**Background**

University robotics groups want a quadcopter with foldable arms that changes its width in flight, squeezes through gaps and picks up light objects. We are a small firm that builds such aircraft to order, about ten a year, each for one laboratory. They fly indoors in netted halls, where cameras give the position. Students fly them, so hard landings are normal.

**Goals**

- Width from side to side, over the propellers, at most 550 mm when open and 400 mm when folded.
- Fly like an ordinary quadcopter at every width in between.
- Fold or open in hover within 1 s.
- Pick up and hold a ball 110 to 130 mm across, weighing up to 100 g.
- Give at least 1.8 times the loaded weight in thrust.
- Hover for at least 5 minutes without a load.

**Constraints**

- Mass ready to fly, without load: at most 1.2 kg.
- It stands and lands on its own structure and survives a drop of 100 mm, also when tilted.
- It flies on the customers' 14.8 V lithium packs: 72 × 35 × 34 mm, 175 g, 1,550 mAh, with an XT60 plug. The pack must come out without tools.
- It carries the customers' flight computer: 65 × 30 mm, M2.5 holes at 58 × 23 mm.
- A radio command or a lost signal must stop the rotors and take power off whatever moves the arms.
- A part broken in a landing must be replaceable singly, with hand tools.
- Parts and labour should stay below €2,500 per aircraft at ten a year. No order is large enough to carry tooling of its own.

## Design

**Two widths and a grip**

At the brief's limits the aircraft weighs 1.3 kg with its load, or 12.8 N. Thrust of 1.8 times that is 23 N. Four 2204 motors with three-blade propellers of 129.6 mm should give about 6 N each, 24 N in all. I set the rotors 352 mm apart, so the open width is 352 + 129.6 = 482 mm.

To fly normally at every width, the rotor axes must stay upright. Arms that swing in plan would do that, but they cannot grip, so the ball would need a second actuator. Arms that fold downward can carry claws, and one movement then both narrows the frame and closes the hand. The price is that a load can only be flown with the frame nearly closed. With a 130 mm ball the arms stop near 57° and the width is about 390 mm, still under 400.

The plain way is four arms with a rotor at each tip. To draw each rotor 99 mm towards the centre with a 72° fold, such an arm must be 142 mm long, and its rotor ends 135 mm lower, down beside the ball. Instead I put the arms, which I call talons, between the rotors and join their tips by a ring of outer links. A 100 mm talon then draws each rotor in by 70 mm in both x and y, which is the same 99 mm on the diagonal. The outer links rise as the talons sink, so the rotors drop only 45 mm. The ring brings the hinges to 48 and costs much of the stiffness.

Every link is a pair of parallel bars, which keeps the connectors and motor bases level. The two pins of an outer pair are offset 6 mm sideways and 6 mm in height, those of a talon 6.5 and 7.5 mm. Neither parallelogram comes nearer than 47° to its flat position, where it could flip. Fully folded, two outer bars still pass with 0.3 mm between them.

**One servo for four talons**

Four servos would fight each other through the closed ring, and would cost more. One servo stands on the main plate with its horn down. The talon roots lie across the arms and do not point at the centre, so a central bevel gear cannot mesh with them. Rods from a crank would need ball joints at both ends. I use a 32-tooth gear of module 1 and four cranked racks, each driving a sector of a 23-tooth gear on its talon. The servo's 52° becomes 14.5 mm of rack travel and 72° of talon.

Folding is heaviest at the start, when the rotors sink 100 mm per radian. In hover, 10.2 N of thrust less at least 2.8 N of ring weight, times 0.1 m and 16/11.5, is at most 1.03 N m at the servo; with friction I count on 1.3. The servo is rated at 2.12 N m. At full throttle the aircraft accelerates and the ring pulls down with 24/10.2 times its weight, or at least 6.6 N; the same sum then gives up to 2.4 N m, which the servo may carry only briefly.

For the grip I set 1.7 N m. The talons receive 1.7 × 11.5/16 = 1.22 N m, thrust takes back about 0.2, and the claws sit 87 mm below their pivots. That leaves about 12 N in all, or 10 with friction. At a friction coefficient of 0.3 this holds 3 N, and the load weighs 1 N.

The servo can stall at 10.6 N m, so its current is limited to about 4.1 N m. Each rack then carries 4.1/0.016/4 = 64 N and each talon 0.74 N m. When open, each rack's crank rests on a guide block under the main plate, which takes thrust and landings off the servo.

**What is metal and what is printed**

The price and ten aircraft a year settle most of this. There are 160 outer bars a year, too few for a mould, and milling the whole ring from aluminium would add 24 pieces cut from solid to each aircraft. Outer bars, lower talon bars, claws and the main plate are printed in PETG; connectors, motor bases, lower plate and battery tray in ASA. Hinge faces that locate something are milled, and pivots reamed, after printing.

The upper talon bar cannot be plastic. I estimate 96 N on one claw in a tilted landing from 100 mm, which puts 96 × 78/100 = 75 N on the bar's tip. A solid PETG bar of 18 × 6 mm would see 75 × 90/108 = 62 MPa, and PETG yields near 35. In 7075 aluminium, milled to a channel, the bar sees about 300 MPa and yields near 500. Racks are milled from 7075 too. Both kinds of gear are turned and hobbed in 6061. The talon gears are hard anodised; the centre gear and the racks stay bare and run in grease.

Hinges are plain 3 mm pins, fast in one member and running in the other with 0.03 mm of play. Bars 6 mm high leave 1.5 mm over a pin, too little for a bush. Twelve pins at the talons are stainless dowels. The other 36 are aluminium grooved pins, which saves about 23 g. Forks of 11.3 mm on 11 mm tongues leave 0.3 mm of end play; the lower talon bars, which locate nothing sideways, have 0.6 mm.

**Boards, pack and leads**

Eight posts hold a lower plate 22 mm under the main plate. The flight computer, motor controller, flight controller and power board lie between them, clear of the ball. The pack lies on top beside the servo, in a tray with two straps, and its XT60 plug pulls out upward. On a radio stop or a lost signal, the flight controller stops the motors and switches off the 12 V supply of the servo; the talons can then be opened by hand.

Each motor's three wires run in a 4 mm braid outside the links, tied down on both sides of each hinge that they pass, with slack between. A plug at the motor base parts them.

**Putting it together**

Servo, centre gear, racks and keeper go onto the main plate first. Then come the geared upper bars, meshed level, the lower bars with their claws, and the connectors. Each corner is built on the bench from a motor base, motor and four outer bars, lowered onto two connectors and pinned from outside. The board deck, leads and tray follow, then the propellers, and the pack last. The upper talon bar covers the claw's two screws, so to change a claw I drive out the pin at the lower bar's tip and swing that bar down first. A broken bar means driving out its pins with a punch.

**Against the brief**

- Open width: met, 482 mm against 550.
- Folded width: met, 352 − 2 × 69.7 + 129.6 = 342 mm against 400, or 349 mm if 2° of fold is lost to play, and about 390 mm round a 130 mm ball.
- Normal flight at every width: to be tested. The axes stay upright by geometry, but I estimate 1° of tilt in hover and 2.2° at full thrust. The printed ring is soft, with first modes I put at 10 to 12 Hz, so the attitude control must be tuned below them.
- Folding within 1 s: to be tested; 52° at the unloaded 180°/s takes 0.3 s.
- Ball of 100 g: to be tested. The claws close to about 90 mm, so 110 mm is reached, but they have no rubber pads; if the ball slips, pads must be added. The body stands only about 40 mm off the floor, so the ball must be picked up and released in hover.
- Thrust: 24 N on 11.2 N, 2.1 times; to be tested on a stand.
- Hover: 1.55 Ah × 0.8 at an estimated 12 A is 6.2 minutes; to be tested.
- Mass: about 1,040 g of the 1,200 allowed, on a sum of the pieces, so probably met; to be weighed, since it depends on how densely the prints are filled. My first budget of 895 g does not hold.
- Standing on its own structure: met, on the tips of the open claws, which hold the body about 40 mm up.
- Drop of 100 mm: to be tested, and the weakest point. I estimate 32 MPa in the main plate, just under its yield near 35. That is too close for an estimate when hard landings are normal, so the 5 mm plate must be thickened or ribbed at the talon lugs before release. A higher fall can overstrain it or break a claw.
- Pack, plug and computer: met. The tray leaves 72.6 × 35.6 mm for the 72 × 35 mm pack, its hook-and-loop straps and XT60 open by hand, and the lower plate has M2.5 inserts at 58 × 23 mm.
- Stop: provided for; to be tested before the propellers go on.
- Single replacement with hand tools: to be tested. A claw needs a punch and a hex key, but the steel dowels in the upper talon bars may need a small press. If they do, their 2.99 mm bores must be eased until a punch is enough.
- Cost: not costed, so the €2,500 isn't shown; parts and labour must be priced at ten a year before release. One servo, printed links and plain hinges serve it.

The current limit must stay set: with the servo stalled, the main plate comes close to yield.

design.py (build123d, millimetres) builds the pieces and their assembly, and ends with product, the parts list, where each made piece names the folder of its shop programs. Its other words: bodies: what moves as one, the first standing still; joins: how the copies of a body hold; joints: a tree, each at 0 in the pose drawn; stops: copies that meet at the end of a range; loops: pins that close a linkage; couples: gears, screws, belts and cables; cables: drawn only; order: each copy with the way it comes from, and how far; show: about six seconds of the product at work; carries: the load of its use; yearly: how many are made in a year; spec: the ratings, loads, sizes and flows of such a product; drives: what moves each axis; tools: tool points with their payload; balances: it walks, flies, swims or balances. Part 1 of 2:

FILE: design.py
"""Morphing quadrotor: one servo folds four talons and a ring of links that carries the rotors."""

import math

from build123d import *


# Linkage. Heights count from the upper root axes; a talon lies along +x.
ARMS = (0, 90, 180, 270)
ROOT = 57  # centre to the upper root axis
TALON = 100  # pin to pin
TALON_LOW = (-6.5, -7.5)  # lower pins from the upper ones: outward, up
RING = 176  # centre to the ring's sides, and to each rotor along x and y
CROSS, CROSS_Z = 26, -1.5  # upper pins of a connector's cross bar
OUTER = 79  # pin to pin
OUTER_RISE = 21.5  # degrees, open
OUTER_LOW = (6, -6)
BASE_ARM = RING - CROSS - OUTER * math.cos(math.radians(OUTER_RISE))
SERVO_RANGE = 52

# Bars and hinges. Each pin is fast in one member and runs in the other.
BAR_W, BAR_H = 18, 6
TONGUE, EAR = 11, 3.2
PLAY, FIT = 0.3, 0.08  # end play of a hinge and room between printed faces, and room between milled faces that guide
FORK, WIDE_FORK = TONGUE + PLAY, TONGUE + 2 * PLAY
FORK_DEPTH, FORK_RELIEF, FORK_LAND = 6, 3.3, 3
LOW_W, LOW_INNER, LOW_WEB = 25, BAR_W + 2 * PLAY, 2.4
PIN_D, LONG_PIN_L, LEAD_IN = 3, 26, 0.3  # DIN 1475 centre-grooved pins and ISO 2338 dowels
RUN_BORE, GROOVED_BORE, DOWEL_BORE = PIN_D + 0.03, PIN_D, PIN_D - 0.02
EYE_BORE = PIN_D - 0.01  # a light press for the m6 dowels in the upper talon bar's thin eyes
SHOULDER, ROOT_W = 10, 10.8  # where the upper talon bar widens, and its width inside the gear
ROOT_H = BAR_H - 0.06  # a slip fit in the gear's slot; the spring pin takes up the play
TALON_WINDOWS, TALON_WINDOW = (35.5, 69.5), (23, 10)
MILL_R, TALON_FORK = 2.2, 8.5  # inside corners of the upper talon bar, and a fork deep enough for them
CHANNEL_X, CHANNEL, WEB = 51.5, (76, 15.5), 1  # the bar is a channel, open downward
LOW_WINDOWS, LOW_WINDOW, LOW_WEB_START = (35, 65), (22, 16), 18
SHELL_X, SHELL_R, SHELL_T = 3.5, 10, 1.4
OUTER_WINDOWS, OUTER_WINDOW = (26.5, 52.5), (9, 10)
CROSS_TOP, CROSS_BOTTOM, STEM_W, STEM_NECK = 1, -8.4, 22, 15

# Motor leads lie outside the links and are tied down on both sides of every hinge
LEAD_D, TIE_W, TIE_T, TIE_HEAD, TIE_SLOT = 4, 2, 0.9, 3, (3, 1.2)
RAIL = (BAR_W - TALON_WINDOW[1]) / 2  # beside a window
ROOT_TIE, TAB_L = (44, 9.6, 3.5), 6.2  # on a tab beside the root lug
TALON_TIES, STEM_TIE, LINK_TIE, BASE_TIE, PLUG_TIE = (30, 43), -11, 49.5, 47, 27
LINK_LEAD, BASE_LEAD = 2, 2.5  # the lead lies high in these ties, so that it bends widely round the corner hinge
STEM_TIE_TOP = 2.3
MOTOR_PLUG_AT, MOTOR_PLUG, MOTOR_POLES = 32, (22, 5.2, 13.3), 3.5  # Amass MR30, mated

# Claw
CLAW_AT = (82.5, -29.5)  # middle of the arc from the lower root axis
CLAW_TILT, CLAW_R, CLAW_SPAN = 70, 48, 80
CLAW_T, CLAW_DEEP, CLAW_TIP, CLAW_FULL, CLAW_EDGE = 5, 6, 3.2, 44, 0.5  # thicker at the struts, so that a printed claw bears a hard landing
STRUT_W, STRUT_TOP_Y, STRUT_LEAN = 3.6, 10.6, 24
STRUT_SPREAD = 15
FOOT_X, FOOT_L, FOOT_T, FOOT_FLANGE, FOOT_SCREW_Y = 86, 15, 5.2, 1.4, 4.5  # the claw is screwed on so that its layers run along it

# Motor base, motor and propeller
BOSS_D, BOSS_H, BOSS_WALL, BOSS_FLOOR, SHAFT_HOLE = 26, 12.4, 2, 3.4, 6
BASE_H, SLOT_FROM, SLOT_TO, SLOT_TOP, SLOT_H = 11, 20, 59, -4, 3.2
MOTOR_CIRCLE = 16  # 16 x 16 motor foot, four M3
MOTOR_PLATE_D, MOTOR_PLATE_T, MOTOR_PLATE_HOLE = 21.6, 1.5, 3.2
MOTOR_D, MOTOR_H, MOTOR_FOOT_D, MOTOR_FOOT_H, STATOR_D, STATOR_H = 26, 10, 25, 3.6, 22, 4
PROP_D, HUB_D, HUB_H, PROP_SHAFT, PROP_SCREWS = 129.6, 12, 3.5, 1.5, 5  # T-mount: two M2, 5 apart
BLADE = ((4, 7, 2, 14, 0), (13, 9.5, 1.8, 20, 0.5), (25, 11.5, 1.5, 17, 1), (40, 10, 1.3, 13, 0.8), (54, 7, 1.1, 10, -0.6), (PROP_D / 2 - 0.1, 3, 0.7, 9, -2.5))  # radius, chord, thickness, pitch, lead
BLADE_ANGLES = (103, 68, 103, 68)
BASE_Z = CROSS_Z + OUTER * math.sin(math.radians(OUTER_RISE)) + EAR

# Gearing: module 1, 20 degrees
MODULE, PRESSURE = 1, 20
PITCH, ADDENDUM, DEDENDUM = math.pi * MODULE, MODULE, 1.25 * MODULE
GEAR_TEETH, SECTOR_TEETH = 32, 23
GEAR_R, SECTOR_R = GEAR_TEETH * MODULE / 2, SECTOR_TEETH * MODULE / 2
GEAR_BACKLASH, RACK_BACKLASH = 0.05, 0.05
SECTOR_FRONT, SECTOR_BACK = 4.4, 5.5  # pitches from the upright tooth to where a talon's gear is cut away
SECTOR_FLAT, SECTOR_HEEL, SECTOR_JAW, SECTOR_CORNER = 5.6, 6, 8.5, 2.6  # its underside clears the lower pin
GEAR_PIN_X, GEAR_PIN_D, GEAR_PIN_L = 5.5, 2, 12  # ISO 8752 spring pin
GEAR_FACE, GEAR_H, GEAR_HUB_D, GEAR_CUP_D, GEAR_WEB, GEAR_BORE, GEAR_SCREW_HOLE = 6, 9, 26, 16.5, 3, 10, 2.7
RACK_H, RACK_BACK, RACK_TAIL, RACK_LAND, RACK_NECK = 8, 20.25, 16.9, 9.5, 14
CRANK_X, CRANK_T, CRANK_R, PAD_R, PAD_END = 26.8, 4, 8, 2, 60.2
RACK_GAPS = [(k + 0.5) * PITCH for k in range(-6, 3)]
PAD_GAPS = [ROOT + k * PITCH for k in range(-7, 2)]
STROKE = GEAR_R * math.radians(SERVO_RANGE)
FOLD = SERVO_RANGE * GEAR_R / SECTOR_R

# Body
PLATE_Z, PLATE_T, PLATE_TIP, PLATE_TIP_W, WAIST = 16, 5, 66, 26, 49
RACK_TOP = PLATE_Z - FIT
PAD_PITCH_Z = SECTOR_R - RACK_TOP  # from the rack's back
LUG_FROM, LUG_TO, LUG_R, LUG_FLARE, LUG_RELIEF = 45.6, 64, 3.5, 3, 1.5  # the racks stop against the lugs just past folded
GUIDE_FROM, GUIDE_L, GUIDE_H = RACK_BACK + FIT, 20, 8.4
GUIDE_X, GUIDE_T = (GUIDE_FROM + CRANK_X) / 2, CRANK_X - GUIDE_FROM  # open, the cranks rest on the guides, which take thrust and landings off the servo
KEEPER_T, KEEPER_W, KEEPER_CORNER = 1, 54, 12
POST_AT, POST_D, POST_L = (48, 18.5), 5, 22
POST_CORE, POST_SINK, POST_THREAD = 2.05, 2.8, 8  # M2.5 at both ends
POSTS = [(a * POST_AT[i], b * POST_AT[1 - i]) for i in (0, 1) for a in (1, -1) for b in (1, -1)]
TRAY_HOLES_AT, TRAY_HOLES_PITCH = -36, 20  # opposite the servo
XT60_SCREW = (-8, -44.5)  # takes the pull on the pack's plug
DECK_Z, DECK_T, DECK_TIP, NOTCH_X, NOTCH_W = PLATE_Z - POST_L, 2.4, 54, 41, 30
M2_CLEAR, M25_CLEAR, M3_CLEAR, M2_SINK, M25_SINK = 2.4, 2.9, 3.4, 4.6, 5.7
M2_INSERT, M25_INSERT, INSERT_L = 3, 3.5, 3  # holes for heat-set inserts, whose knurls are 0.4 larger and left plain

# Servo: Dynamixel X540 faces, four M2.5 at 27 x 52 and eight M2.5 on a 22 circle
SERVO_L, SERVO_W, SERVO_H, SERVO_NOSE, SERVO_TURN = 58.5, 33.5, 44, 13.75, 45
SERVO_HOLES = [(x, y) for x in (-10.5, 41.5) for y in (-13.5, 13.5)]
SERVO_SIDE_HOLES = [(x, z) for x in (6.5, 38.5) for z in (14, 30)]
PORT_X, PORT_L, PORT_DEPTH = 15.5, 12.5, 8  # plug bays at the back of both sides
PLUG_W, PLUG_T, PLUG_L, PLUG_IN = 9.5, 3.8, 6.5, 4  # JST EHR-3
HORN_D, HORN_H, HORN_CIRCLE, HORN_SCREWS = 26, 2.6, 22, 8
SERVO_SINK_D, SERVO_SINK = 5, 2

# Boards and pack. Their x runs along the servo, so that the gaps between the posts lie on their axes
STANDOFF_D, COMPUTER_LIFT, STACK_LIFT, POWER_LIFT = 7, 1.4, 2, 2.6  # the sockets' tails end 1 above the lower plate
COMPUTER_AT, COMPUTER_SIZE, COMPUTER_HOLES = (-12, 0), (65, 30, 1.4), (58, 23)  # Raspberry Pi Zero pattern
PIN_ROW_Y, PIN_ROW_PITCH = 12.77, 2.54
STACK_AT, STACK_W, STACK_HOLES = (19, -12.5), 28, 20  # 20 x 20 controller pattern
ESC_T, ESC_TAB, PHASE_PADS, CONTROLLER_T = 1.6, 4, 4, 1.2
DAMPER_D, DAMPER_NECK, DAMPER_H, DAMPER_SQUEEZE = 5.2, 4, 3.2, 0.3  # a grommet through the board, squeezed from both ends
SLEEVE_D, SLEEVE_L, SLEEVE_HEAD = 3, 5.5, 0.4
CAPACITOR_D, CAPACITOR_L, CAPACITOR_Z, CAPACITOR_TURN = 8, 11.5, 7.3, -25
POWER_AT, POWER_SIZE, POWER_CORNER, POWER_T = (4.5, 5), (38.5, 36), 27, 1.6
POWER_HOLES = [(33.5, 4), (15.6, 26.6)]
EH, GH = (2.5, 6, 4.2), (1.25, 4.1, 4.25)  # JST side-entry headers: pitch, depth, height
SOCKETS = {"Feed": (EH, 2, (0, 4.8), 180), "Bus": (EH, 3, (6, POWER_SIZE[1]), 90), "Logic": (GH, 4, (0.6, 22.4), 180)}  # series, poles, mouth, facing
SOCKET_PLUG = 2.5  # how far a mated plug stands out
PACK_AT, PACK_L, PACK_W, PACK_H, PACK_R = -34, 72, 35, 34, 3
STRAP_Y, STRAP_W, STRAP_T = 24, 10, 1
CUSHION_W, CUSHION_L, CUSHION_T = 34, 50, 1
TRAY_T, TRAY_H, TRAY_WALL = 3, 9, 1.4
XT60_AT, XT60_W, XT60_H, XT60_L, XT60_IN, XT60_WALL, XT60_POLES = (3, -54), 15.6, 8, 16, 7.5, 0.8, 7.2
BALANCE_PLUG, BALANCE_Z, PACK_LEAD_Z = (14.8, 4, 7.5), 13, 28  # JST XHP-5
PLUG_GRIP = 0.04

UP = (Align.CENTER, Align.CENTER, Align.MIN)
DOWN = (Align.CENTER, Align.CENTER, Align.MAX)
FROM_X = (Align.MIN, Align.CENTER)
FLIP = Rot(180, 0, 0)


def polar(radius, degrees):
    return radius * math.cos(math.radians(degrees)), radius * math.sin(math.radians(degrees))


def grid(at, size):
    return [(at[0] + a * size[0] / 2, at[1] + b * size[1] / 2) for a in (-1, 1) for b in (-1, 1)]


def slot(a, b, radius):
    """The outline round two equal circles."""
    with BuildSketch() as outline:
        SlotCenterPoint(((a[0] + b[0]) / 2, (a[1] + b[1]) / 2), b, 2 * radius)
    return outline.sketch


def pin_bore(width, d):
    """Cutter for a reamed hinge hole along y, with a lead-in at both mouths."""
    r, half = d / 2, width / 2
    with BuildPart() as cutter:
        with BuildSketch():
            Polygon((0, -half), (r + LEAD_IN, -half), (r, LEAD_IN - half), (r, half - LEAD_IN), (r + LEAD_IN, half), (0, half), align=None)
        revolve(axis=Axis.Y)
    return cutter.part


def fork_gap():
    """Cutter for a fork: a milled thrust land round the pin, and a root bevelled on the side where the other pin's ear swings."""
    with BuildPart() as cutter:
        with BuildSketch(Plane.XZ):
            Rectangle(2 * FORK_DEPTH, BAR_H)
            with Locations((0, -BAR_H / 2)):
                Trapezoid(2 * (FORK_DEPTH + FORK_RELIEF), FORK_RELIEF, 45, align=(Align.CENTER, Align.MIN))
        extrude(amount=WIDE_FORK / 2, both=True)
        Box(2 * FORK_LAND, WIDE_FORK, BAR_H, mode=Mode.SUBTRACT)
        Box(2 * FORK_LAND, FORK, BAR_H)
    return cutter.part


def tongue(outline):
    """An outline in the XZ plane, made as thick as a fork takes, with a lead-in round both faces."""
    with BuildPart() as part:
        extrude(Plane.XZ * outline, TONGUE / 2, both=True)
        chamfer(part.edges().filter_by(Plane.XZ), LEAD_IN)
    return part.part


def tooth_flank(teeth):
    """Radius and half angle of an involute tooth at its base circle, pitch circle and tip."""
    pitch_r = teeth * MODULE / 2
    base_r = pitch_r * math.cos(math.radians(PRESSURE))
    involute = lambda r: math.tan(a := math.acos(base_r / r)) - a
    return [(r, math.degrees((PITCH / 2 - GEAR_BACKLASH) / (2 * pitch_r) + involute(pitch_r) - involute(r))) for r in (base_r, pitch_r, pitch_r + ADDENDUM)]


def gear_outline(teeth):
    flank, root_r, step = tooth_flank(teeth), teeth * MODULE / 2 - DEDENDUM, 360 / teeth
    (base_r, base), _, (tip_r, tip) = flank
    with BuildSketch() as outline:
        with BuildLine():
            for middle in (k * step for k in range(teeth)):
                for side in (-1, 1):
                    Line(polar(root_r, middle + side * base), polar(base_r, middle + side * base))
                    ThreePointArc(*(polar(r, middle + side * half) for r, half in flank))
                ThreePointArc(*(polar(tip_r, middle + side * tip) for side in (-1, 0, 1)))
                ThreePointArc(*(polar(root_r, middle + a) for a in (base, step / 2, step - base)))
        make_face()
    return outline.sketch


def rack_gaps(middles):
    """Gaps between rack teeth that point to +y from a pitch line on the x axis."""
    half, slope = (PITCH / 2 + RACK_BACKLASH) / 2, math.tan(math.radians(PRESSURE))
    root, tip = half - DEDENDUM * slope, half + ADDENDUM * slope
    with BuildSketch() as gaps:
        with Locations(*[(x, 0) for x in middles]):
            Polygon((-root, -DEDENDUM), (root, -DEDENDUM), (tip, ADDENDUM), (-tip, ADDENDUM), align=None)
    return gaps.sketch


def plate_outline():
    """Four blunt corners with hollowed edges between them."""
    with BuildSketch() as outline:
        with BuildLine():
            for angle in ARMS:
                turned = lambda x, y: Vector(x, y).rotate(Axis.Z, angle)
                Line(turned(PLATE_TIP, -PLATE_TIP_W / 2), turned(PLATE_TIP, PLATE_TIP_W / 2))
                ThreePointArc(turned(PLATE_TIP, PLATE_TIP_W / 2), turned(*polar(WAIST, 45)), turned(PLATE_TIP_W / 2, PLATE_TIP))
        make_face()
        fillet(outline.vertices(), 3)
    return outline.sketch


def tray_holes():
    return [*grid((TRAY_HOLES_AT, 0), (TRAY_HOLES_PITCH, TRAY_HOLES_PITCH)), XT60_SCREW]


def make_main_plate():
    """Carries the servo and the pack on top, and the rack guides and root lugs underneath."""
    low = (ROOT + TALON_LOW[0], TALON_LOW[1])
    with BuildPart() as lugs:
        with BuildSketch(Plane.XZ.offset(FORK / 2)):
            Polygon((LUG_FROM, PLATE_Z), (LUG_FROM, PLATE_Z - RACK_H), (low[0] - LUG_R, 0), (low[0] - LUG_R, low[1]), low, (ROOT + 1, 0), (ROOT + 1 + LUG_R, 0), (LUG_TO, PLATE_Z - RACK_H), (LUG_TO, PLATE_Z), align=None)
            add(slot(low, (ROOT + 1, 0), LUG_R))
        extrude(amount=(BAR_W - FORK) / 2)
        chamfer(lugs.edges().filter_by(Plane.XZ).filter_by_position(Axis.Z, -PLATE_Z, PLATE_Z - 1), LEAD_IN)
        with BuildSketch(Plane.YZ.offset(LUG_FROM + LEAD_IN)):
            Polygon((-BAR_W / 2, PLATE_Z), (-BAR_W / 2 - LUG_FLARE, PLATE_Z), (-BAR_W / 2, PLATE_Z - RACK_H), align=None)
        extrude(amount=LUG_TO - LUG_FROM - 2 * LEAD_IN, dir=(1, 0, 0))
        with BuildSketch(Plane.XY.offset(PLATE_Z)):  # clears the rack's inside corner
            with Locations((LUG_FROM, -FORK / 2)):
                RegularPolygon(LUG_RELIEF, 4)
        extrude(amount=-GUIDE_H, mode=Mode.SUBTRACT)
        mirror(about=Plane.XZ)
        with Locations((ROOT, 0, 0)):
            add(pin_bore(BAR_W, RUN_BORE), mode=Mode.SUBTRACT)
        with Locations((low[0], 0, low[1])):
            add(pin_bore(BAR_W, DOWEL_BORE), mode=Mode.SUBTRACT)
    with BuildPart() as tab:  # takes the motor lead's first tie
        Box(TAB_L, RAIL, PLATE_Z - ROOT_TIE[2] + BAR_H / 2, align=DOWN)
        fillet(tab.edges().filter_by(Axis.Z).group_by(Axis.Y)[-1], 1.8)
        with Locations((0, 0, ROOT_TIE[2] + BAR_H / 2 - PLATE_Z)):
            Box(TIE_SLOT[0], RAIL, TIE_SLOT[1], align=UP, mode=Mode.SUBTRACT)
    with BuildPart() as guide:
        with Locations((GUIDE_X, 0)):
            Box(GUIDE_T, GUIDE_L, GUIDE_H, align=DOWN)
        chamfer(guide.edges().filter_by(Axis.Z), 0.8)
        with Locations(Pos(GUIDE_X, 0, -GUIDE_H) * FLIP):  # for an M2 insert
            CounterSinkHole(M2_INSERT / 2, M2_INSERT / 2 + LEAD_IN, 2 * INSERT_L, 90)
    with BuildPart() as plate:
        extrude(plate_outline(), PLATE_T, dir=(0, 0, 1))
        with PolarLocations(0, len(ARMS)):
            add(guide.part)
            with Locations((0, 0, -PLATE_Z)):
                add(lugs.part)
            with Locations(ROOT_TIE[:2]):
                add(tab.part)
        with Locations((0, 0, PLATE_T)):
            CounterSinkHole(HORN_D / 2 + FIT, HORN_D / 2 + FIT + LEAD_IN, PLATE_T, 90)  # centres the servo between the guides
            with Locations(*POSTS):
                CounterSinkHole(M25_CLEAR / 2, M25_SINK / 2, PLATE_T, 90)
            with Locations(Rot(0, 0, SERVO_TURN)):
                with Locations(*tray_holes()):
                    CounterSinkHole(M2_INSERT / 2, M2_INSERT / 2 + LEAD_IN, PLATE_T, 90)
        with Locations(*[Rot(0, 0, SERVO_TURN) * Pos(x, y) * FLIP for x, y in SERVO_HOLES]):
            CounterBoreHole(M25_CLEAR / 2, SERVO_SINK_D / 2, SERVO_SINK, PLATE_T)
    return plate.part


COMPUTER_SEATS = [(x, y, COMPUTER_LIFT) for x, y in grid(COMPUTER_AT, COMPUTER_HOLES[::-1])]
POWER_SEATS = [(POWER_AT[0] + x, POWER_AT[1] + y, POWER_LIFT) for x, y in POWER_HOLES]
STACK_SEATS = [(x, y, STACK_LIFT) for x, y in grid(STACK_AT, (STACK_HOLES, STACK_HOLES))]


def make_lower_plate():
    """Notched for the talons; carries the boards on top, and its bare underside is the palm of the grip."""
    with BuildPart() as plate:
        with BuildSketch() as outline:
            add(plate_outline())
            Rectangle(2 * DECK_TIP, 2 * DECK_TIP, mode=Mode.INTERSECT)
            with PolarLocations(NOTCH_X, len(ARMS)):
                Rectangle(PLATE_TIP, NOTCH_W, align=FROM_X, mode=Mode.SUBTRACT)
            fillet(outline.vertices(), 1.5)
            with Locations(*POSTS):
                Circle(M25_CLEAR / 2, mode=Mode.SUBTRACT)
        extrude(amount=-DECK_T)
        for seats, insert_d in ((COMPUTER_SEATS + POWER_SEATS, M25_INSERT), (STACK_SEATS, M2_INSERT)):  # bosses with inserts
            for x, y, lift in seats:
                with Locations(Rot(0, 0, SERVO_TURN) * Pos(x, y, lift)):
                    Cylinder(STANDOFF_D / 2, lift, align=DOWN)
                    CounterSinkHole(insert_d / 2, insert_d / 2 + LEAD_IN, lift + DECK_T, 90)
    return plate.part


def make_post():
    with BuildPart() as post:
        Cylinder(POST_D / 2, POST_L, align=UP)
        chamfer(post.edges().filter_by(GeomType.CIRCLE), LEAD_IN)
        Hole(POST_CORE / 2)
        for end in (Pos(0, 0, POST_L), FLIP):  # M2.5
            with Locations(end):
                CounterSinkHole(2.5 / 2, POST_SINK / 2, POST_THREAD, 90)
    return post.part


def make_centre_gear():
    """Its bore centres on the horn's boss, and the horn's eight screws pass through it."""
    with BuildPart() as gear:
        extrude(gear_outline(GEAR_TEETH), GEAR_FACE, dir=(0, 0, 1))
        Cylinder(GEAR_HUB_D / 2, GEAR_H, align=UP)
        Cylinder(GEAR_CUP_D / 2, GEAR_H - GEAR_WEB, align=UP, mode=Mode.SUBTRACT)
        with Locations((0, 0, GEAR_H)):
            CounterSinkHole(GEAR_BORE / 2, GEAR_BORE / 2 + LEAD_IN, GEAR_H, 90)
            with PolarLocations(HORN_CIRCLE / 2, HORN_SCREWS):
                Hole(GEAR_SCREW_HOLE / 2)
    return gear.part


def rack_outline(pad_r=PAD_R):
    tip, root, front = ADDENDUM - GEAR_R, -GEAR_R - DEDENDUM, CRANK_X + CRANK_T
    with BuildSketch() as outline:
        Polygon((-RACK_TAIL, -RACK_BACK), (front, -RACK_BACK), (front, -TONGUE / 2), (PAD_END, -TONGUE / 2), (PAD_END, TONGUE / 2), (CRANK_X, TONGUE / 2), (CRANK_X, root), (RACK_NECK, root), (RACK_LAND, tip), (-RACK_TAIL, tip), align=None)
        for corner, radius in (((front, -RACK_BACK), CRANK_R), ((CRANK_X, root), CRANK_R - CRANK_T), ((front, -TONGUE / 2), pad_r)):
            fillet(outline.vertices().sort_by_distance(corner)[0], radius)
    return outline.sketch


def make_double_rack():
    """A narrow rack for the centre gear, cranked to a wide one for the talon; its back is at z = 0."""
    with BuildPart() as rack:
        extrude(rack_outline(), RACK_H, dir=(0, 0, -1))
        with Locations((CRANK_X + CRANK_T, 0, PAD_PITCH_Z - ADDENDUM)):
            Box(PAD_END, BAR_W, RACK_H, align=(Align.MIN, Align.CENTER, Align.MAX), mode=Mode.SUBTRACT)
        extrude(Pos(0, -GEAR_R) * rack_gaps(RACK_GAPS), RACK_H, dir=(0, 0, -1), mode=Mode.SUBTRACT)
        extrude(Plane.XY.rotated((-90, 0, 0)) * Pos(0, -PAD_PITCH_Z) * rack_gaps(PAD_GAPS), BAR_W / 2, both=True, mode=Mode.SUBTRACT)
    return rack.part


def make_rack_keeper():
    """Holds the four narrow racks up against the main plate, and keeps the teeth's grease off the boards"""
    with BuildPart() as keeper:
        with BuildSketch():
            RectangleRounded(KEEPER_W, KEEPER_W, KEEPER_CORNER)
            with PolarLocations(GUIDE_X, len(ARMS)):
                Circle(M2_CLEAR / 2, mode=Mode.SUBTRACT)
        extrude(amount=KEEPER_T)
    return keeper.part


def sector_outline():
    """What the mill leaves of a talon's gear: the upright tooth points to +x, and a slot runs from the bore to +y."""
    step, far, half = 360 / SECTOR_TEETH, SECTOR_R + 2 * ADDENDUM, BAR_H / 2
    front, back, root = polar(far, SECTOR_FRONT * step), polar(far, -SECTOR_BACK * step), polar(SECTOR_R - DEDENDUM, -SECTOR_BACK * step)
    with BuildSketch() as outline:
        with BuildLine():
            ThreePointArc(front, (far, 0), back)
            Polyline(back, root, (-SECTOR_FLAT, -SECTOR_HEEL), (-SECTOR_FLAT, SECTOR_JAW), (-half - LEAD_IN, SECTOR_JAW), (-half, SECTOR_JAW - LEAD_IN), (-half, 0))
            CenterArc((0, 0), half, 180, 180)
            Polyline((half, 0), (half, SECTOR_JAW + LEAD_IN), front)
        make_face()
        fillet(outline.vertices().sort_by_distance(root)[0], SECTOR_CORNER)
    return outline.sketch


def make_talon_gear():
    """A hobbed wheel whose bore, opened to a slot, seats the round root of the upper talon bar."""
    with BuildPart() as gear:
        with BuildSketch():
            add(gear_outline(SECTOR_TEETH))
            add(sector_outline(), mode=Mode.INTERSECT)
        extrude(amount=TONGUE / 2, both=True)
        with Locations(Pos(0, GEAR_PIN_X) * Rot(0, 90, 0)):
            Hole(GEAR_PIN_D / 2)
    return gear.part


def talon_outline(height=BAR_H):
    return slot((0, 0), (TALON, 0), height / 2)


def make_upper_talon_bar():
    """The driven bar: a narrow root for its gear, two windows, and the fork that locates the connector sideways."""
    with BuildPart() as bar:
        extrude(Plane.XZ * talon_outline(ROOT_H), ROOT_W / 2, both=True)
        with BuildSketch(Plane.XZ):
            add(talon_outline())
            Rectangle(2 * SHOULDER, BAR_H, mode=Mode.SUBTRACT)
        extrude(amount=BAR_W / 2, both=True)
        with BuildSketch(Plane.XY.offset(BAR_H / 2 - WEB)):
            with Locations((CHANNEL_X, 0)):
                RectangleRounded(*CHANNEL, MILL_R)
        extrude(amount=-BAR_H, mode=Mode.SUBTRACT)
        with BuildSketch():
            with Locations(*[(x, 0) for x in TALON_WINDOWS]):
                RectangleRounded(*TALON_WINDOW, MILL_R)
            with Locations((TALON, 0)):
                RectangleRounded(2 * TALON_FORK, FORK, MILL_R)
            with Locations((GEAR_PIN_X, 0)):
                Circle(GEAR_PIN_D / 2)
        extrude(amount=BAR_H / 2, both=True, mode=Mode.SUBTRACT)
        with Locations((TALON, 0)):
            add(pin_bore(BAR_W, EYE_BORE), mode=Mode.SUBTRACT)
        add(pin_bore(ROOT_W, EYE_BORE), mode=Mode.SUBTRACT)
    return bar.part


def make_lower_talon_bar():
    """The following bar: it straddles the lugs, and a curved shell ties its sides together under the gear."""
    with BuildPart() as bar:
        with BuildSketch(Plane.XZ):
            add(slot((SHELL_X - SHELL_R + BAR_H / 2, 0), (TALON, 0), BAR_H / 2))
        extrude(amount=LOW_W / 2, both=True)
        with BuildSketch(Plane.XY.offset(BAR_H / 2 - LOW_WEB)):
            Rectangle(FOOT_X, LOW_WINDOW[1], align=FROM_X)
            with Locations((FOOT_X, 0)):
                Rectangle(2 * (TALON - FORK_DEPTH - FOOT_X), LOW_INNER)
        extrude(amount=-BAR_H, mode=Mode.SUBTRACT)
        Box(2 * LOW_WEB_START, LOW_INNER, BAR_H, mode=Mode.SUBTRACT)
        with BuildSketch(Plane.XZ):
            with Locations((SHELL_X, 0)):
                Circle(SHELL_R)
                Circle(SHELL_R - SHELL_T, mode=Mode.SUBTRACT)
                Rectangle(2 * SHELL_R, 2 * SHELL_R, align=(Align.CENTER, Align.MIN), mode=Mode.SUBTRACT)
        extrude(amount=LOW_W / 2, both=True)
        Box(2 * SHELL_R, LOW_INNER, BAR_H + 1, mode=Mode.SUBTRACT)
        with Locations(*[(x, 0) for x in LOW_WINDOWS]):
            Box(*LOW_WINDOW, BAR_H, mode=Mode.SUBTRACT)
        with Locations((TALON, 0)):
            Box(2 * FORK_DEPTH, WIDE_FORK, BAR_H, mode=Mode.SUBTRACT)
        with Locations((0, 0), (TALON, 0)):
            add(pin_bore(LOW_W, RUN_BORE), mode=Mode.SUBTRACT)
        with Locations(*[(FOOT_X, y, BAR_H / 2) for y in (-FOOT_SCREW_Y, FOOT_SCREW_Y)]):  # claw screws
            CounterSinkHole(M25_CLEAR / 2, M25_SINK / 2, BAR_H, 90)
    return bar.part


CLAW_ON_BAR = Pos(CLAW_AT[0], 0, CLAW_AT[1]) * Rot(0, -CLAW_TILT, 0)
FOOT_ON_BAR = Pos(FOOT_X, 0, BAR_H / 2 - LOW_WEB)


def make_claw():
    """An arc on two pairs of struts; it lies level when the frame is folded."""
    foot = CLAW_ON_BAR.inverse() * FOOT_ON_BAR
    knee = math.sqrt(CLAW_R**2 - STRUT_SPREAD**2) - CLAW_R
    drop = FOOT_ON_BAR.position.Z - FOOT_T - CLAW_AT[1]
    on_arc = lambda angle, out=0: Vector(polar(CLAW_R + out, angle)) - Vector(CLAW_R, 0)
    full, end = CLAW_FULL / 2, CLAW_SPAN / 2
    widths = [(hand * angle, width) for hand in (-1, 1) for angle, width in ((full / 3, CLAW_T), (full, CLAW_DEEP), ((full + end) / 2, (CLAW_DEEP + CLAW_TIP) / 2 + 0.3), (end, CLAW_TIP))]
    with BuildPart() as claw:
        with BuildSketch():
            with BuildLine():
                for side in (-0.5, 0.5):
                    Spline(*(on_arc(angle, side * width) for angle, width in sorted(widths)), tangents=(polar(1, 90 - end), polar(1, 90 + end)))
                for hand in (-1, 1):
                    TangentArc(on_arc(hand * end, -CLAW_TIP / 2), on_arc(hand * end, CLAW_TIP / 2), tangent=polar(1, hand * (90 + end)))
            make_face()
        extrude(amount=CLAW_T / 2, both=True)
        with BuildSketch(Plane.YZ):
            with BuildLine():
                fall = TangentArc((on_arc(full - 2).Y, CLAW_T / 2), (on_arc(end).Y + CLAW_TIP, CLAW_TIP - CLAW_T / 2 - 0.6), tangent=(1, 0))
                Polyline(fall @ 1, ((fall @ 1).X, CLAW_T), ((fall @ 0).X, CLAW_T), fall @ 0)
            make_face()
            mirror(about=Plane.YZ)
        extrude(amount=CLAW_R, both=True, mode=Mode.SUBTRACT)
        fillet([edge for edge in claw.edges().filter_by(GeomType.LINE, reverse=True) if edge.center().Z > 0], 1)
        chamfer(claw.faces().sort_by(Axis.Z)[0].edges(), CLAW_EDGE)
        for lean in (0, STRUT_LEAN):
            length = drop / math.cos(math.radians(90 - CLAW_TILT - lean)) - knee - 0.8
            with BuildSketch(Plane(Pos(knee, 0, (STRUT_W - CLAW_T) / 2) * Rot(0, -lean, 0))):
                for side in (-1, 1):
                    add(slot((0.6, side * STRUT_SPREAD), (length, side * STRUT_TOP_Y), STRUT_W / 2))
            extrude(amount=STRUT_W / 2, both=True)
        with Locations(foot):
            Box(FOOT_L, BAR_W, FOOT_T, align=DOWN)
            with Locations((0, 0, -FOOT_T)):
                Box(FOOT_L, LOW_W, FOOT_FLANGE, align=UP)
            with Locations((0, -FOOT_SCREW_Y), (0, FOOT_SCREW_Y)):  # for M2.5 inserts
                CounterSinkHole(M25_INSERT / 2, M25_INSERT / 2 + LEAD_IN, FOOT_T, 90)
        split(bisect_by=Plane.XY.offset(-CLAW_T / 2))
    return claw.part


def make_middle_connector():
    """A tee: its stem takes the talon's bars, each end of its cross bar those of an outer link."""
    top = (ROOT + TALON - RING, 0)
    low = (top[0] + TALON_LOW[0], TALON_LOW[1])
    end_low = (CROSS + OUTER_LOW[0], CROSS_Z + OUTER_LOW[1])
    with BuildSketch() as stem:
        Polygon(low, (low[0] + 2 * EAR, CROSS_BOTTOM), (0, CROSS_BOTTOM), (0, CROSS_TOP), (-TONGUE / 2, CROSS_TOP), Vector(top) + Vector(polar(EAR, 78)), top, align=None)
        add(slot(low, top, EAR))
    with BuildSketch() as cross_bar:
        Polygon((-end_low[0], CROSS_BOTTOM), (end_low[0], CROSS_BOTTOM), (CROSS, CROSS_TOP), (-CROSS, CROSS_TOP), align=None)
        for side in (-1, 1):
            add(slot((side * CROSS, CROSS_Z), (side * end_low[0], end_low[1]), EAR))
    with BuildPart() as connector:
        extrude(Plane.XZ * stem.sketch, STEM_W / 2, both=True)
        with BuildSketch():
            Polygon((-STEM_NECK, LEAD_IN - TONGUE / 2), (-TONGUE / 2, -STEM_W / 2), (0, -STEM_W / 2), (0, STEM_W / 2), (-TONGUE / 2, STEM_W / 2), (-STEM_NECK, TONGUE / 2 - LEAD_IN), align=None)
        extrude(amount=BAR_W, both=True, mode=Mode.INTERSECT)
        add(tongue(stem.sketch))
        add(tongue(cross_bar.sketch), rotation=(0, 0, 90))
        with Locations((STEM_TIE, 0)):  # slots for the motor lead's tie
            with GridLocations(RAIL + TIE_SLOT[1], 0, 2, 1):
                Box(TIE_SLOT[1], TIE_SLOT[0], 2 * BAR_W, mode=Mode.SUBTRACT)
        for (x, z), d in ((top, RUN_BORE), (low, GROOVED_BORE)):
            with Locations((x, 0, z)):
                add(pin_bore(TONGUE, d), mode=Mode.SUBTRACT)
        with Locations(*[Pos(0, side * y, z) * Rot(0, 0, 90) for side in (-1, 1) for y, z in ((CROSS, CROSS_Z), end_low)]):
            add(pin_bore(TONGUE, GROOVED_BORE), mode=Mode.SUBTRACT)
    return connector.part


def make_outer_bar():
    """A bar with two windows and a fork at each end; two of them, bevels together, make an outer link."""
    with BuildPart() as bar:
        extrude(Plane.XZ * slot((0, 0), (OUTER, 0), BAR_H / 2), BAR_W / 2, both=True)
        with Locations((LINK_TIE, (RAIL - BAR_W) / 2, -BAR_H / 2)):  # sinks the motor lead's tie clear of the other bar
            Box(TIE_SLOT[0], RAIL, TIE_SLOT[1], align=UP, mode=Mode.SUBTRACT)
        with Locations(*[(x, 0) for x in OUTER_WINDOWS]):
            Box(*OUTER_WINDOW, BAR_H, mode=Mode.SUBTRACT)
        with Locations((0, 0), (OUTER, 0)):
            add(fork_gap(), mode=Mode.SUBTRACT)
            add(pin_bore(BAR_W, RUN_BORE), mode=Mode.SUBTRACT)
    return bar.part


def make_motor_base():
    """A cup for the motor with two slotted arms at right angles; its top is at z = 0."""
    top = (BASE_ARM, -EAR)
    low = (BASE_ARM - OUTER_LOW[0], OUTER_LOW[1] - EAR)
    with BuildSketch() as side:
        Polygon((0, 0), (0, -BASE_H), (low[0], -BASE_H), top, (BASE_ARM, 0), align=None)
        add(slot(low, top, EAR))
        with Locations((SLOT_FROM, SLOT_TOP)):
            Rectangle(SLOT_TO - SLOT_FROM, SLOT_H, align=(Align.MIN, Align.MAX), mode=Mode.SUBTRACT)
    with BuildPart() as arm:
        add(tongue(side.sketch))
        with Locations((top[0], 0, top[1]), (low[0], 0, low[1])):
            add(pin_bore(TONGUE, GROOVED_BORE), mode=Mode.SUBTRACT)
    with BuildPart() as base:
        with PolarLocations(0, 2, start_angle=180, angular_range=180):
            add(arm.part)
        Cylinder(BOSS_D / 2, BOSS_H, align=DOWN)
        with Locations((0, 0, -BOSS_FLOOR)):
            Cylinder(BOSS_D / 2 - BOSS_WALL, BOSS_H, align=DOWN, mode=Mode.SUBTRACT)
        Hole(SHAFT_HOLE / 2)
        with PolarLocations(MOTOR_CIRCLE / 2, 4, start_angle=45):
            Hole(M3_CLEAR / 2)
    return base.part


def make_motor_plate():
    """Spreads the four motor screws' load over the whole floor of the cup"""
    with BuildPart() as plate:
        with BuildSketch():
            Circle(MOTOR_PLATE_D / 2)
            Circle(SHAFT_HOLE / 2, mode=Mode.SUBTRACT)
            with PolarLocations(MOTOR_CIRCLE / 2, 4, start_angle=45):
                Circle(MOTOR_PLATE_HOLE / 2, mode=Mode.SUBTRACT)
        extrude(amount=MOTOR_PLATE_T)
    return plate.part


def xt60_outline(grow=0):
    """Amass XT60: plus lies at the square end, minus at the bevelled one."""
    with BuildSketch() as outline:
        Rectangle(XT60_W + 2 * grow, XT60_H + 2 * grow)
        chamfer(outline.vertices().group_by(Axis.X)[-1], 2.5 + 0.6 * grow)
    return outline.sketch


def make_battery_tray():
    """Walls the pack in beside the servo, above the grip, and holds the aircraft's XT60 over the main plate's edge"""
    room = (PACK_W + 2 * PLAY, PACK_L + 2 * PLAY)
    with BuildPart() as tray:
        with BuildSketch():
            with Locations((PACK_AT, 0)):
                RectangleRounded(room[0] + 2 * TRAY_WALL, room[1] + 2 * TRAY_WALL, TRAY_WALL)
            with Locations(XT60_AT):
                add(xt60_outline(TRAY_WALL))
            add(slot((PACK_AT + PACK_W / 2 - TRAY_WALL, -PACK_L / 2), XT60_AT, XT60_H / 2))
        extrude(amount=TRAY_H)
        with Locations((*XT60_SCREW, TRAY_T)):
            Cylinder(M2_SINK / 2, TRAY_H, align=UP, mode=Mode.SUBTRACT)
        with Locations((PACK_AT, 0, TRAY_T)):
            Box(*room, TRAY_H, align=UP, mode=Mode.SUBTRACT)
        with BuildSketch(Plane.XZ):  # ways for the straps, under the floor and through the side walls
            with Locations((PACK_AT, 0)):
                Rectangle(room[0] + 2 * TRAY_WALL, 2 * TRAY_H)
                with Locations((0, STRAP_T + PLAY)):
                    Rectangle(PACK_W, TRAY_H, align=(Align.CENTER, Align.MIN), mode=Mode.SUBTRACT)
        way = extrude(amount=STRAP_W / 2 + 0.5, both=True, mode=Mode.PRIVATE)
        with Locations((0, -STRAP_Y), (0, STRAP_Y)):
            add(way, mode=Mode.SUBTRACT)
        with Locations(*[(x, y, TRAY_T) for x, y in tray_holes()]):
            CounterSinkHole(M2_CLEAR / 2, M2_SINK / 2, TRAY_T, 90)
        extrude(Pos(*XT60_AT, TRAY_T) * xt60_outline(0.15), TRAY_H, mode=Mode.SUBTRACT)
        extrude(Pos(*XT60_AT) * xt60_outline(-1.2), TRAY_T, mode=Mode.SUBTRACT)
    return tray.part


def make_battery_pad():
    """Keeps the pack from slipping, and off the tray's screws"""
    with BuildPart() as pad:
        with BuildSketch():
            RectangleRounded(CUSHION_W, CUSHION_L, PACK_R)
        extrude(amount=CUSHION_T)
    return pad.part


def make_power_board():
    """Converters for the servo and the computer; the stop switches the servo's off"""
    with BuildPart() as board:
        with BuildSketch() as outline:
            Rectangle(*POWER_SIZE, align=(Align.MIN, Align.MIN))
            chamfer(outline.vertices().sort_by_distance(POWER_SIZE)[0], POWER_CORNER)
            with Locations(*POWER_HOLES):
                Circle(2.7 / 2, mode=Mode.SUBTRACT)
        extrude(amount=POWER_T)
    return board.part


# Bought parts: outer sizes and mounting faces only


def make_servo_case():
    with BuildPart() as case:
        with Locations((SERVO_L / 2 - SERVO_NOSE, 0)):
            Box(SERVO_L, SERVO_W, SERVO_H, align=UP)
        chamfer(case.edges().filter_by(Axis.Z), 1.5)
        fillet(case.edges().group_by(Axis.Z)[-1], 0.8)
        Cylinder(HORN_D / 2 + 0.25, 1.2, align=UP, mode=Mode.SUBTRACT)
        Cylinder(3.05, 8, align=UP, mode=Mode.SUBTRACT)
        with Locations(*SERVO_HOLES):
            Cylinder(2.5 / 2, 4, align=UP, mode=Mode.SUBTRACT)
        with Locations(*[(x, y, SERVO_H) for x, y in SERVO_HOLES]):
            CounterBoreHole(1, 2, 0.6, 2)
        for side in (-1, 1):
            with Locations((PORT_X, side * SERVO_W / 2, SERVO_H - PORT_DEPTH / 2)):
                Box(PORT_L, 2 * PORT_DEPTH, PORT_DEPTH, mode=Mode.SUBTRACT)
                Box(PLUG_W, 2 * (PORT_DEPTH + PLUG_IN), PLUG_T, mode=Mode.SUBTRACT)
            with Locations(*[Pos(x, side * SERVO_W / 2, z) * Rot(-side * 90, 0, 0) for x, z in SERVO_SIDE_HOLES]):
                Hole(2.5 / 2, 3)
    return case.part


def make_servo_horn():
    with BuildPart() as horn:
        with Locations((0, 0, -HORN_H)):
            Cylinder(HORN_D / 2, HORN_H + 1, align=UP)
            Cylinder(3, HORN_H + 7.9, align=UP)
            Cylinder(GEAR_BORE / 2 - 0.025, 2, align=DOWN)
        with PolarLocations(HORN_CIRCLE / 2, HORN_SCREWS):
            Hole(2.5 / 2)
    return horn.part


def make_servo_plug():
    """The mouth of its socket is at y = 0"""
    with BuildPart() as plug:
        with Locations((0, PLUG_L / 2 - PLUG_IN)):
            Box(PLUG_W + PLUG_GRIP, PLUG_L, PLUG_T + PLUG_GRIP)
        with Locations((0, PLUG_L - PLUG_IN - 0.5)):
            Box(PLUG_W + 1, 1, PLUG_T + 0.8)
    return plug.part


def make_motor_stator():
    with BuildPart() as stator:
        Cylinder(MOTOR_FOOT_D / 2, MOTOR_FOOT_H, align=UP)
        Cylinder(STATOR_D / 2, MOTOR_FOOT_H + STATOR_H, align=UP)
        with Locations((0, 0, MOTOR_FOOT_H + STATOR_H)):
            CounterBoreHole(1.525, 5, 2, MOTOR_H)
        with PolarLocations(MOTOR_CIRCLE / 2, 4, start_angle=45):
            Cylinder(1.5, MOTOR_FOOT_H, align=UP, mode=Mode.SUBTRACT)
    return stator.part


def make_motor_bell():
    with BuildPart() as bell:
        with Locations((0, 0, MOTOR_H)):
            Cylinder(MOTOR_D / 2, MOTOR_H - MOTOR_FOOT_H - 0.3, align=DOWN)
            chamfer(bell.edges().sort_by(Axis.Z)[-1], 0.8)
        Cylinder(STATOR_D / 2 + 0.25, MOTOR_FOOT_H + STATOR_H + 0.4, align=UP, mode=Mode.SUBTRACT)
        with Locations((0, 0, MOTOR_H)):
            Cylinder(4.5, 3.8, align=DOWN)
            Cylinder(1.5, MOTOR_H - 0.5, align=DOWN)
            Cylinder(PROP_SHAFT / 2, HUB_H - 0.5, align=UP)
            with PolarLocations(8.8, 6):
                Hole(2, 2)
            with PolarLocations(PROP_SCREWS / 2, 2):
                Hole(1, 3.3)
    return bell.part


def propeller(hand):
    """Three blades; hand 1 lifts when it turns anticlockwise, seen from above."""
    with BuildPart() as blade:
        for radius, chord, thickness, pitch, lead in BLADE:
            station = Pos(radius, hand * lead, HUB_H / 2 + min(radius - BLADE[0][0], 10) / 25) * Rot(hand * pitch, 0, 0)
            with BuildSketch(Plane(station * Plane.YZ.location)):
                with BuildLine():
                    for camber in (thickness * 0.8, -thickness * 0.2):
                        ThreePointArc((-chord / 2, 0), (0, camber), (chord / 2, 0))
                make_face()
        loft()
    with BuildPart() as prop:
        Cylinder(HUB_D / 2, HUB_H, align=UP)
        with PolarLocations(0, 3):
            add(blade.part)
        Hole(PROP_SHAFT / 2 + 0.025)
        with PolarLocations(PROP_SCREWS / 2, 2):
            Hole(1.05)
    return prop.part


def make_motor_plug():
    """A mated three-pole plug and socket, keyed by two bevelled edges"""
    with BuildPart() as plug:
        Box(*MOTOR_PLUG)
        chamfer(plug.edges().filter_by(Axis.X).group_by(Axis.Z)[0], 1)
    return plug.part


def make_left_propeller():
    return propeller(1)


def make_right_propeller():
    return propeller(-1)


def make_computer():
    """Raspberry Pi Zero 2 W"""
    length, width, thick = COMPUTER_SIZE
    with BuildPart() as computer:
        with BuildSketch():
            RectangleRounded(length, width, 3)
            with GridLocations(*COMPUTER_HOLES, 2, 2):
                Circle(2.75 / 2, mode=Mode.SUBTRACT)
        extrude(amount=thick)
        # processor, radio, card holder, camera socket, video socket, two USB sockets
        for x, y, size in ((-6, -1, (15, 15, 1.2)), (11, -1, (12, 12, 1.4)), (-25, 1.5, (12, 12, 1.4)), (30.5, 0, (4, 16, 1.2)), (-20, -11.5, (11, 7.5, 3.2)), (9, -12.5, (7.5, 5.5, 2.6)), (21.5, -12.5, (7.5, 5.5, 2.6))):
            with Locations((x, y, thick)):
                Box(*size, align=UP)
    return computer.part


def stack_board(thick, hole):
    with BuildPart() as board:
        with BuildSketch():
            RectangleRounded(STACK_W, STACK_W, 3)
            with GridLocations(STACK_HOLES, STACK_HOLES, 2, 2):
                Circle(hole / 2, mode=Mode.SUBTRACT)
        extrude(amount=thick)
    return board.part


def make_motor_controller():
    """Four channels: transistors on both faces, phase pads along both sides, battery pads on a tab, a signal socket"""
    with BuildPart() as esc:
        add(stack_board(ESC_T, 2.2))
        with Locations((STACK_W / 2, 0)):
            Box(2 * ESC_TAB, 13, ESC_T, align=UP)
        with Locations((0, 0, ESC_T / 2)):
            with GridLocations(4, 4.4, 3, 4):
                Box(3.3, 3.3, ESC_T + 1.8)
        with Locations((2 - STACK_W / 2, 0, ESC_T)):
            Box(4, 10, 2.6, align=UP)
    return esc.part


def make_capacitor():
    """The feet of its legs are soldered to the motor controller's battery pads"""
    rise, reach = CAPACITOR_Z - ESC_T, 2
    with BuildPart() as capacitor:
        with BuildSketch(Plane.YZ.offset(reach)):
            with Locations((0, rise)):
                Circle(CAPACITOR_D / 2)
        extrude(amount=CAPACITOR_L)
        with Locations((0, -2), (0, 2)):
            Box(3, 1.2, 0.6, align=UP)
            Box(0.6, 0.6, rise + 0.3, align=UP)
            with Locations((reach / 2, 0, rise)):
                Box(reach, 0.6, 0.6)
    return capacitor.part


def make_flight_controller():
    """Microcontroller, inertial unit, radio receiver, signal socket, serial socket and USB socket"""
    with BuildPart() as controller:
        add(stack_board(CONTROLLER_T, DAMPER_NECK))
        for x, y, size in ((1, 0, (8, 8, 1)), (-6, 0, (3, 3, 1)), (10, 0, (5, 5, 2.2)), (-12, 0, (4, 10, 2.6)), (0, -12, (8, 4, 2.6)), (0, 11.5, (7.5, 5, 2.6))):
            with Locations((x, y, CONTROLLER_T)):
                Box(*size, align=UP)
    return controller.part


def make_damper():
    """Drawn at its free height: rubber under the board, over it and round the sleeve"""
    with BuildPart() as damper:
        with Locations((0, 0, -DAMPER_SQUEEZE)):
            Cylinder(DAMPER_D / 2, SLEEVE_L + 2 * DAMPER_SQUEEZE, align=UP)
        Hole(SLEEVE_D / 2)
        with BuildSketch(Plane.XY.offset(DAMPER_H)):
            Circle(DAMPER_D / 2)
            Circle(DAMPER_NECK / 2, mode=Mode.SUBTRACT)
        extrude(amount=CONTROLLER_T, mode=Mode.SUBTRACT)
    return damper.part


def make_stack_sleeve():
    """The screw clamps it onto the motor controller, and its length sets the damper's squeeze"""
    with BuildPart() as sleeve:
        Cylinder(SLEEVE_D / 2, SLEEVE_L, align=UP)
        with Locations((0, 0, SLEEVE_L)):
            Cylinder(DAMPER_D / 2, SLEEVE_HEAD, align=UP)
        Hole(1.05)
    return sleeve.part


def board_socket(name):
    """A keyed side-entry header with its plug in; the mouth is at x = 0 and faces +x"""
    (pitch, depth, height), poles, _, _ = SOCKETS[name]
    width = pitch * (poles - 1) + min(2 * pitch + 2, 5)
    with BuildPart() as socket:
        Box(depth, width, height, align=(Align.MAX, Align.CENTER, Align.MIN))
        with Locations((SOCKET_PLUG / 2, 0, height / 2)):
            Box(SOCKET_PLUG, width - 1, height - 0.6)
    return socket.part


def make_battery():
    """Four cells; in flight the balance plug is taped to the end where the leads leave"""
    with BuildPart() as pack:
        Box(PACK_W, PACK_L, PACK_H, align=UP)
        fillet(pack.edges().filter_by(Axis.Y), PACK_R)
        with Locations((-PACK_W / 4, -(PACK_L + BALANCE_PLUG[1]) / 2, BALANCE_Z)):
            Box(*BALANCE_PLUG)
    return pack.part


def make_battery_plug():
    """The aircraft's half of the XT60, mouth up"""
    with BuildPart() as plug:
        extrude(xt60_outline(), XT60_L)
        extrude(Pos(0, 0, XT60_L) * xt60_outline(-XT60_WALL), -XT60_IN, mode=Mode.SUBTRACT)
    return plug.part

def make_pack_plug():
    """The pack's half of the XT60"""
    with BuildPart() as plug:
        extrude(xt60_outline(PLUG_GRIP / 2 - XT60_WALL), -XT60_IN)
        extrude(xt60_outline(), XT60_L - XT60_IN)
    return plug.part


def make_battery_strap():
    """Round the pack and under the tray's floor"""
    floor, top = STRAP_T + PLAY, TRAY_T + CUSHION_T + PACK_H
    with BuildPart() as strap:
        for grow, mode in ((STRAP_T, Mode.ADD), (0, Mode.SUBTRACT)):
            with BuildSketch(Plane.XZ) as loop:
                with Locations((0, (floor + top) / 2)):
                    Rectangle(PACK_W + 2 * grow, top - floor + 2 * grow)
                fillet(loop.vertices().group_by(Axis.Y)[-1], PACK_R + grow)
                fillet(loop.vertices().group_by(Axis.Y)[0], 0.3 + grow)
            extrude(amount=STRAP_W / 2, both=True, mode=mode)
    return strap.part


def cable_tie(held, reach, up=0):
    """A tie drawn tight round an outline in the YZ plane, with its head at y = reach and z = up"""
    with BuildPart() as tie:
        with BuildSketch(Plane.YZ):
            offset(held, TIE_T)
            with Locations((reach, up)):
                Rectangle(TIE_HEAD, TIE_HEAD, align=FROM_X)
            add(held, mode=Mode.SUBTRACT)
        extrude(amount=TIE_W / 2, both=True)
    return tie.part


def lead_tie(width, height, up=0):
    """For a bar of that section with the motor lead at its +y side, so far above its middle."""
    r, x, y = LEAD_D / 2, width / 2, height / 2
    lead = Vector(x + r, up)
    corners = [(x, y)] * (up + r < y) + [(-x, y), (-x, -y), (x, -y)]

    def tangent(corner, side):
        span = Vector(corner) - lead
        return lead + (r * span.normalized()).rotate(Axis.Z, side * math.degrees(math.acos(r / span.length)))

    top, bottom = tangent(corners[0], -1), tangent(corners[-1], 1)
    with BuildSketch() as held:
        with BuildLine():
            Polyline(top, *corners, bottom)
            ThreePointArc(bottom, (x + LEAD_D, up), top)
        make_face()
    return cable_tie(held.sketch, x + LEAD_D + TIE_T / 2, up)


def make_plug_tie():
    """Round a motor base's arm and the plug at its side, whose tops are level."""
    x, top, (_, thick, high) = TONGUE / 2, BASE_H / 2, MOTOR_PLUG
    with BuildSketch() as held:
        Polygon((-x, top), (-x, -top), (x + 1, top - high), (x + thick - 1, top - high), (x + thick, top - high + 1), (x + thick, top), align=None)
    return cable_tie(held.sketch, x + thick + TIE_T / 2)


def straight_pin(d, length):
    """Grooves and slits are left plain"""
    with BuildPart() as pin:
        Cylinder(d / 2, length, align=UP)
        chamfer(pin.edges().filter_by(GeomType.CIRCLE), d / 10)
    return pin.part


def insert(d):
    with BuildPart() as bush:
        Cylinder((d + 1) / 2, INSERT_L, align=DOWN)
        Hole(d / 2)
    return bush.part


def screw(d, length, head_d, head_h, key, head):
    """A socket screw with a cap, button or countersunk head."""
    with BuildPart() as part:
        Cylinder(d / 2, length, align=DOWN)
        if head == "countersunk":
            Cone(d / 2, head_d / 2, head_h, align=DOWN)
        else:
            Cylinder(head_d / 2, head_h, align=UP)
            fillet(part.edges().sort_by(Axis.Z)[-1], 0.8 * head_h if head == "button" else 0.2)
        with BuildSketch(Plane.XY.offset(0 if head == "countersunk" else head_h)):
            RegularPolygon(key / 2, 6, major_radius=False)
        extrude(amount=-0.6 * head_h, mode=Mode.SUBTRACT)
    return part.part


# Places of the copies; the claws' tips stand on the floor.
CLAW_DROP = CLAW_R * (1 - math.cos(math.radians(CLAW_SPAN / 2))) + CLAW_TIP / 2
HEIGHT = CLAW_DROP * math.sin(math.radians(CLAW_TILT)) + (CLAW_T / 2 - CLAW_EDGE) * math.cos(math.radians(CLAW_TILT)) - CLAW_AT[1] - TALON_LOW[1]
BODY = Pos(0, 0, HEIGHT)
ARM = [BODY * Rot(0, 0, angle) for angle in ARMS]
UPPER = [arm * Pos(ROOT, 0, 0) for arm in ARM]
LOWER = [arm * Pos(ROOT + TALON_LOW[0], 0, TALON_LOW[1]) for arm in ARM]
CONNECTOR = [arm * Pos(RING, 0, 0) for arm in ARM]
SIDES = ((1, "left"), (-1, "right"))
LEVELS = (("upper", (0, 0), Location()), ("lower", OUTER_LOW, FLIP))
OUTER_BARS = {
    f"{level} {name} outer bar {k + 1}": connector * Rot(0, 0, 90 * side) * Pos(CROSS + out, 0, CROSS_Z + up) * Rot(0, -OUTER_RISE, 0) * turn
    for k, connector in enumerate(CONNECTOR) for side, name in SIDES for level, (out, up), turn in LEVELS
}
BASE = [arm * Pos(RING, RING, BASE_Z) for arm in ARM]
ROTOR = [Pos(base.position) * Rot(0, 0, angle) for base, angle in zip(BASE, BLADE_ANGLES)]
SERVO = BODY * Pos(0, 0, PLATE_Z + PLATE_T) * Rot(0, 0, SERVO_TURN)
PORT = SERVO * Pos(PORT_X, SERVO_W / 2 - PORT_DEPTH, SERVO_H - PORT_DEPTH / 2)
HORN = BODY * Pos(0, 0, PLATE_Z + PLATE_T) * Rot(0, 0, 180 / GEAR_TEETH)
DECK = BODY * Pos(0, 0, DECK_Z)
INSIDE = BODY * Rot(0, 0, SERVO_TURN)
BOARDS = INSIDE * Pos(0, 0, DECK_Z)
COMPUTER = BOARDS * Pos(*COMPUTER_AT, COMPUTER_LIFT) * Rot(0, 0, -90)
STACK = BOARDS * Pos(*STACK_AT, STACK_LIFT) * Rot(0, 0, -90)
CONTROLLER = STACK * Pos(0, 0, ESC_T + DAMPER_H)
POWER = BOARDS * Pos(*POWER_AT, POWER_LIFT)
SOCKET = {name: POWER * Pos(*mouth, POWER_T) * Rot(0, 0, facing) for name, (_, _, mouth, facing) in SOCKETS.items()}
PACK = SERVO * Pos(PACK_AT, 0, TRAY_T + CUSHION_T)
XT60 = SERVO * Pos(*XT60_AT, TRAY_T)
FEET = [lower * Pos(FOOT_X, y, 0) for lower in LOWER for y in (-FOOT_SCREW_Y, FOOT_SCREW_Y)]
GEAR_ON_BAR = Location(Plane((0, 0, 0), x_dir=(0, 0, 1), z_dir=(0, 1, 0)))

# A talon's lead runs over its connector and along the inner side of the right outer link, to the motor before it.
ABOUT = Rot(0, 0, 180)
LEAD_BARS = [f"upper right outer bar {k + 1}" for k in range(len(ARMS))]
RAIL_TIES = [arm * Pos(*ROOT_TIE) for arm in ARM] + [bar * Pos(x, (BAR_W - RAIL) / 2) for bar in UPPER for x in TALON_TIES]
STEM_TIES = [connector * Pos(STEM_TIE, 0, (STEM_TIE_TOP + CROSS_BOTTOM) / 2) * Rot(0, 0, -90) * Rot(90, 0, 0) for connector in CONNECTOR]
LINK_TIES = [OUTER_BARS[name] * Pos(LINK_TIE, (RAIL - BAR_W) / 2, TIE_SLOT[1] / 2) * ABOUT for name in LEAD_BARS]
LEAD_ARMS = [base * ABOUT * Pos(0, 0, -BASE_H / 2) for base in BASE]
MOTOR_PLUGS = [arm * Pos(MOTOR_PLUG_AT, (TONGUE + MOTOR_PLUG[1]) / 2, (BASE_H - MOTOR_PLUG[2]) / 2) for arm in LEAD_ARMS]


def pin_place(bar, x, length=BAR_W, side=-1):
    """A pin across a bar; its z points to the side that it is pressed in from."""
    return bar * Pos(x, 0, 0) * Rot(-90 * side, 0, 0) * Pos(0, 0, -length / 2)


# Each pin with the bar that it crosses, and the body and the copy that it is fast in. On the ring they go in from outside.
TALON_PINS = [(f"upper talon bar {k + 1}", f"upper talon bar {k + 1}", f"Upper talon bar-{k + 1}", pin_place(bar, x)) for k, bar in enumerate(UPPER) for x in (0, TALON)]
LONG_PINS = [(f"lower talon bar {k + 1}", "frame", "Main plate-1", pin_place(bar, 0, LONG_PIN_L)) for k, bar in enumerate(LOWER)]
SHORT_PINS = [(f"lower talon bar {k + 1}", f"connector {k + 1}", f"Middle connector-{k + 1}", pin_place(bar, TALON)) for k, bar in enumerate(LOWER)]


def corner_of(bar):
    """The number of the motor base that an outer bar leads to."""
    n = int(bar[-1])
    return n if "left" in bar else (n - 2) % len(ARMS) + 1


for name, bar in OUTER_BARS.items():
    outside = 1 if ("left" in name) == ("lower" in name) else -1
    SHORT_PINS.append((name, f"connector {name[-1]}", f"Middle connector-{name[-1]}", pin_place(bar, 0, side=outside)))
    SHORT_PINS.append((name, f"motor base {corner_of(name)}", f"Motor base-{corner_of(name)}", pin_place(bar, OUTER, side=outside)))

if __name__ == "__main__":
    post, rack, upper_bar, lower_bar, claw = make_post(), make_double_rack(), make_upper_talon_bar(), make_lower_talon_bar(), make_claw()
    talon_gear, connector, outer_bar, motor_base, motor_plate = make_talon_gear(), make_middle_connector(), make_outer_bar(), make_motor_base(), make_motor_plate()
    talon_pin, short_pin, long_pin, gear_pin = (straight_pin(*size) for size in ((PIN_D, BAR_W), (PIN_D, BAR_W), (PIN_D, LONG_PIN_L), (GEAR_PIN_D, GEAR_PIN_L)))
    rail_tie, stem_tie, link_tie, base_tie = (lead_tie(*size) for size in ((RAIL, BAR_H), (STEM_TIE_TOP - CROSS_BOTTOM, RAIL), (RAIL, BAR_H - TIE_SLOT[1], LINK_LEAD), (TONGUE, BASE_H, BASE_LEAD)))
    plug_tie, damper, sleeve, strap = make_plug_tie(), make_damper(), make_stack_sleeve(), make_battery_strap()
    stator, bell, motor_plug, left_propeller, right_propeller = make_motor_stator(), make_motor_bell(), make_motor_plug(), make_left_propeller(), make_right_propeller()
    small_insert, large_insert = insert(2), insert(2.5)
    small_screw, stack_screw = (screw(2, length, 3.8, 2, 1.5, "cap") for length in (6, 10))
    servo_screw, board_screw, deck_screw, horn_screw = (screw(2.5, length, 4.7, 1.4, 1.5, "button") for length in (6, 5, 6, 12))
    claw_screw, plate_screw = (screw(2.5, length, 5.6, 1.55, 1.5, "countersunk") for length in (6, 10))
    tray_screw, motor_screw = screw(2, 6, 4.48, 1.24, 1.3, "countersunk"), screw(3, 8, 5.7, 1.65, 2, "button")
    assembly = Compound(children=[
        BODY * Pos(0, 0, PLATE_Z) * make_main_plate(),  # Main plate-1
        SERVO * make_servo_case(),  # Servo case-1
        HORN * make_servo_horn(),  # Servo horn-1
        PORT * make_servo_plug(),  # Servo plug-1
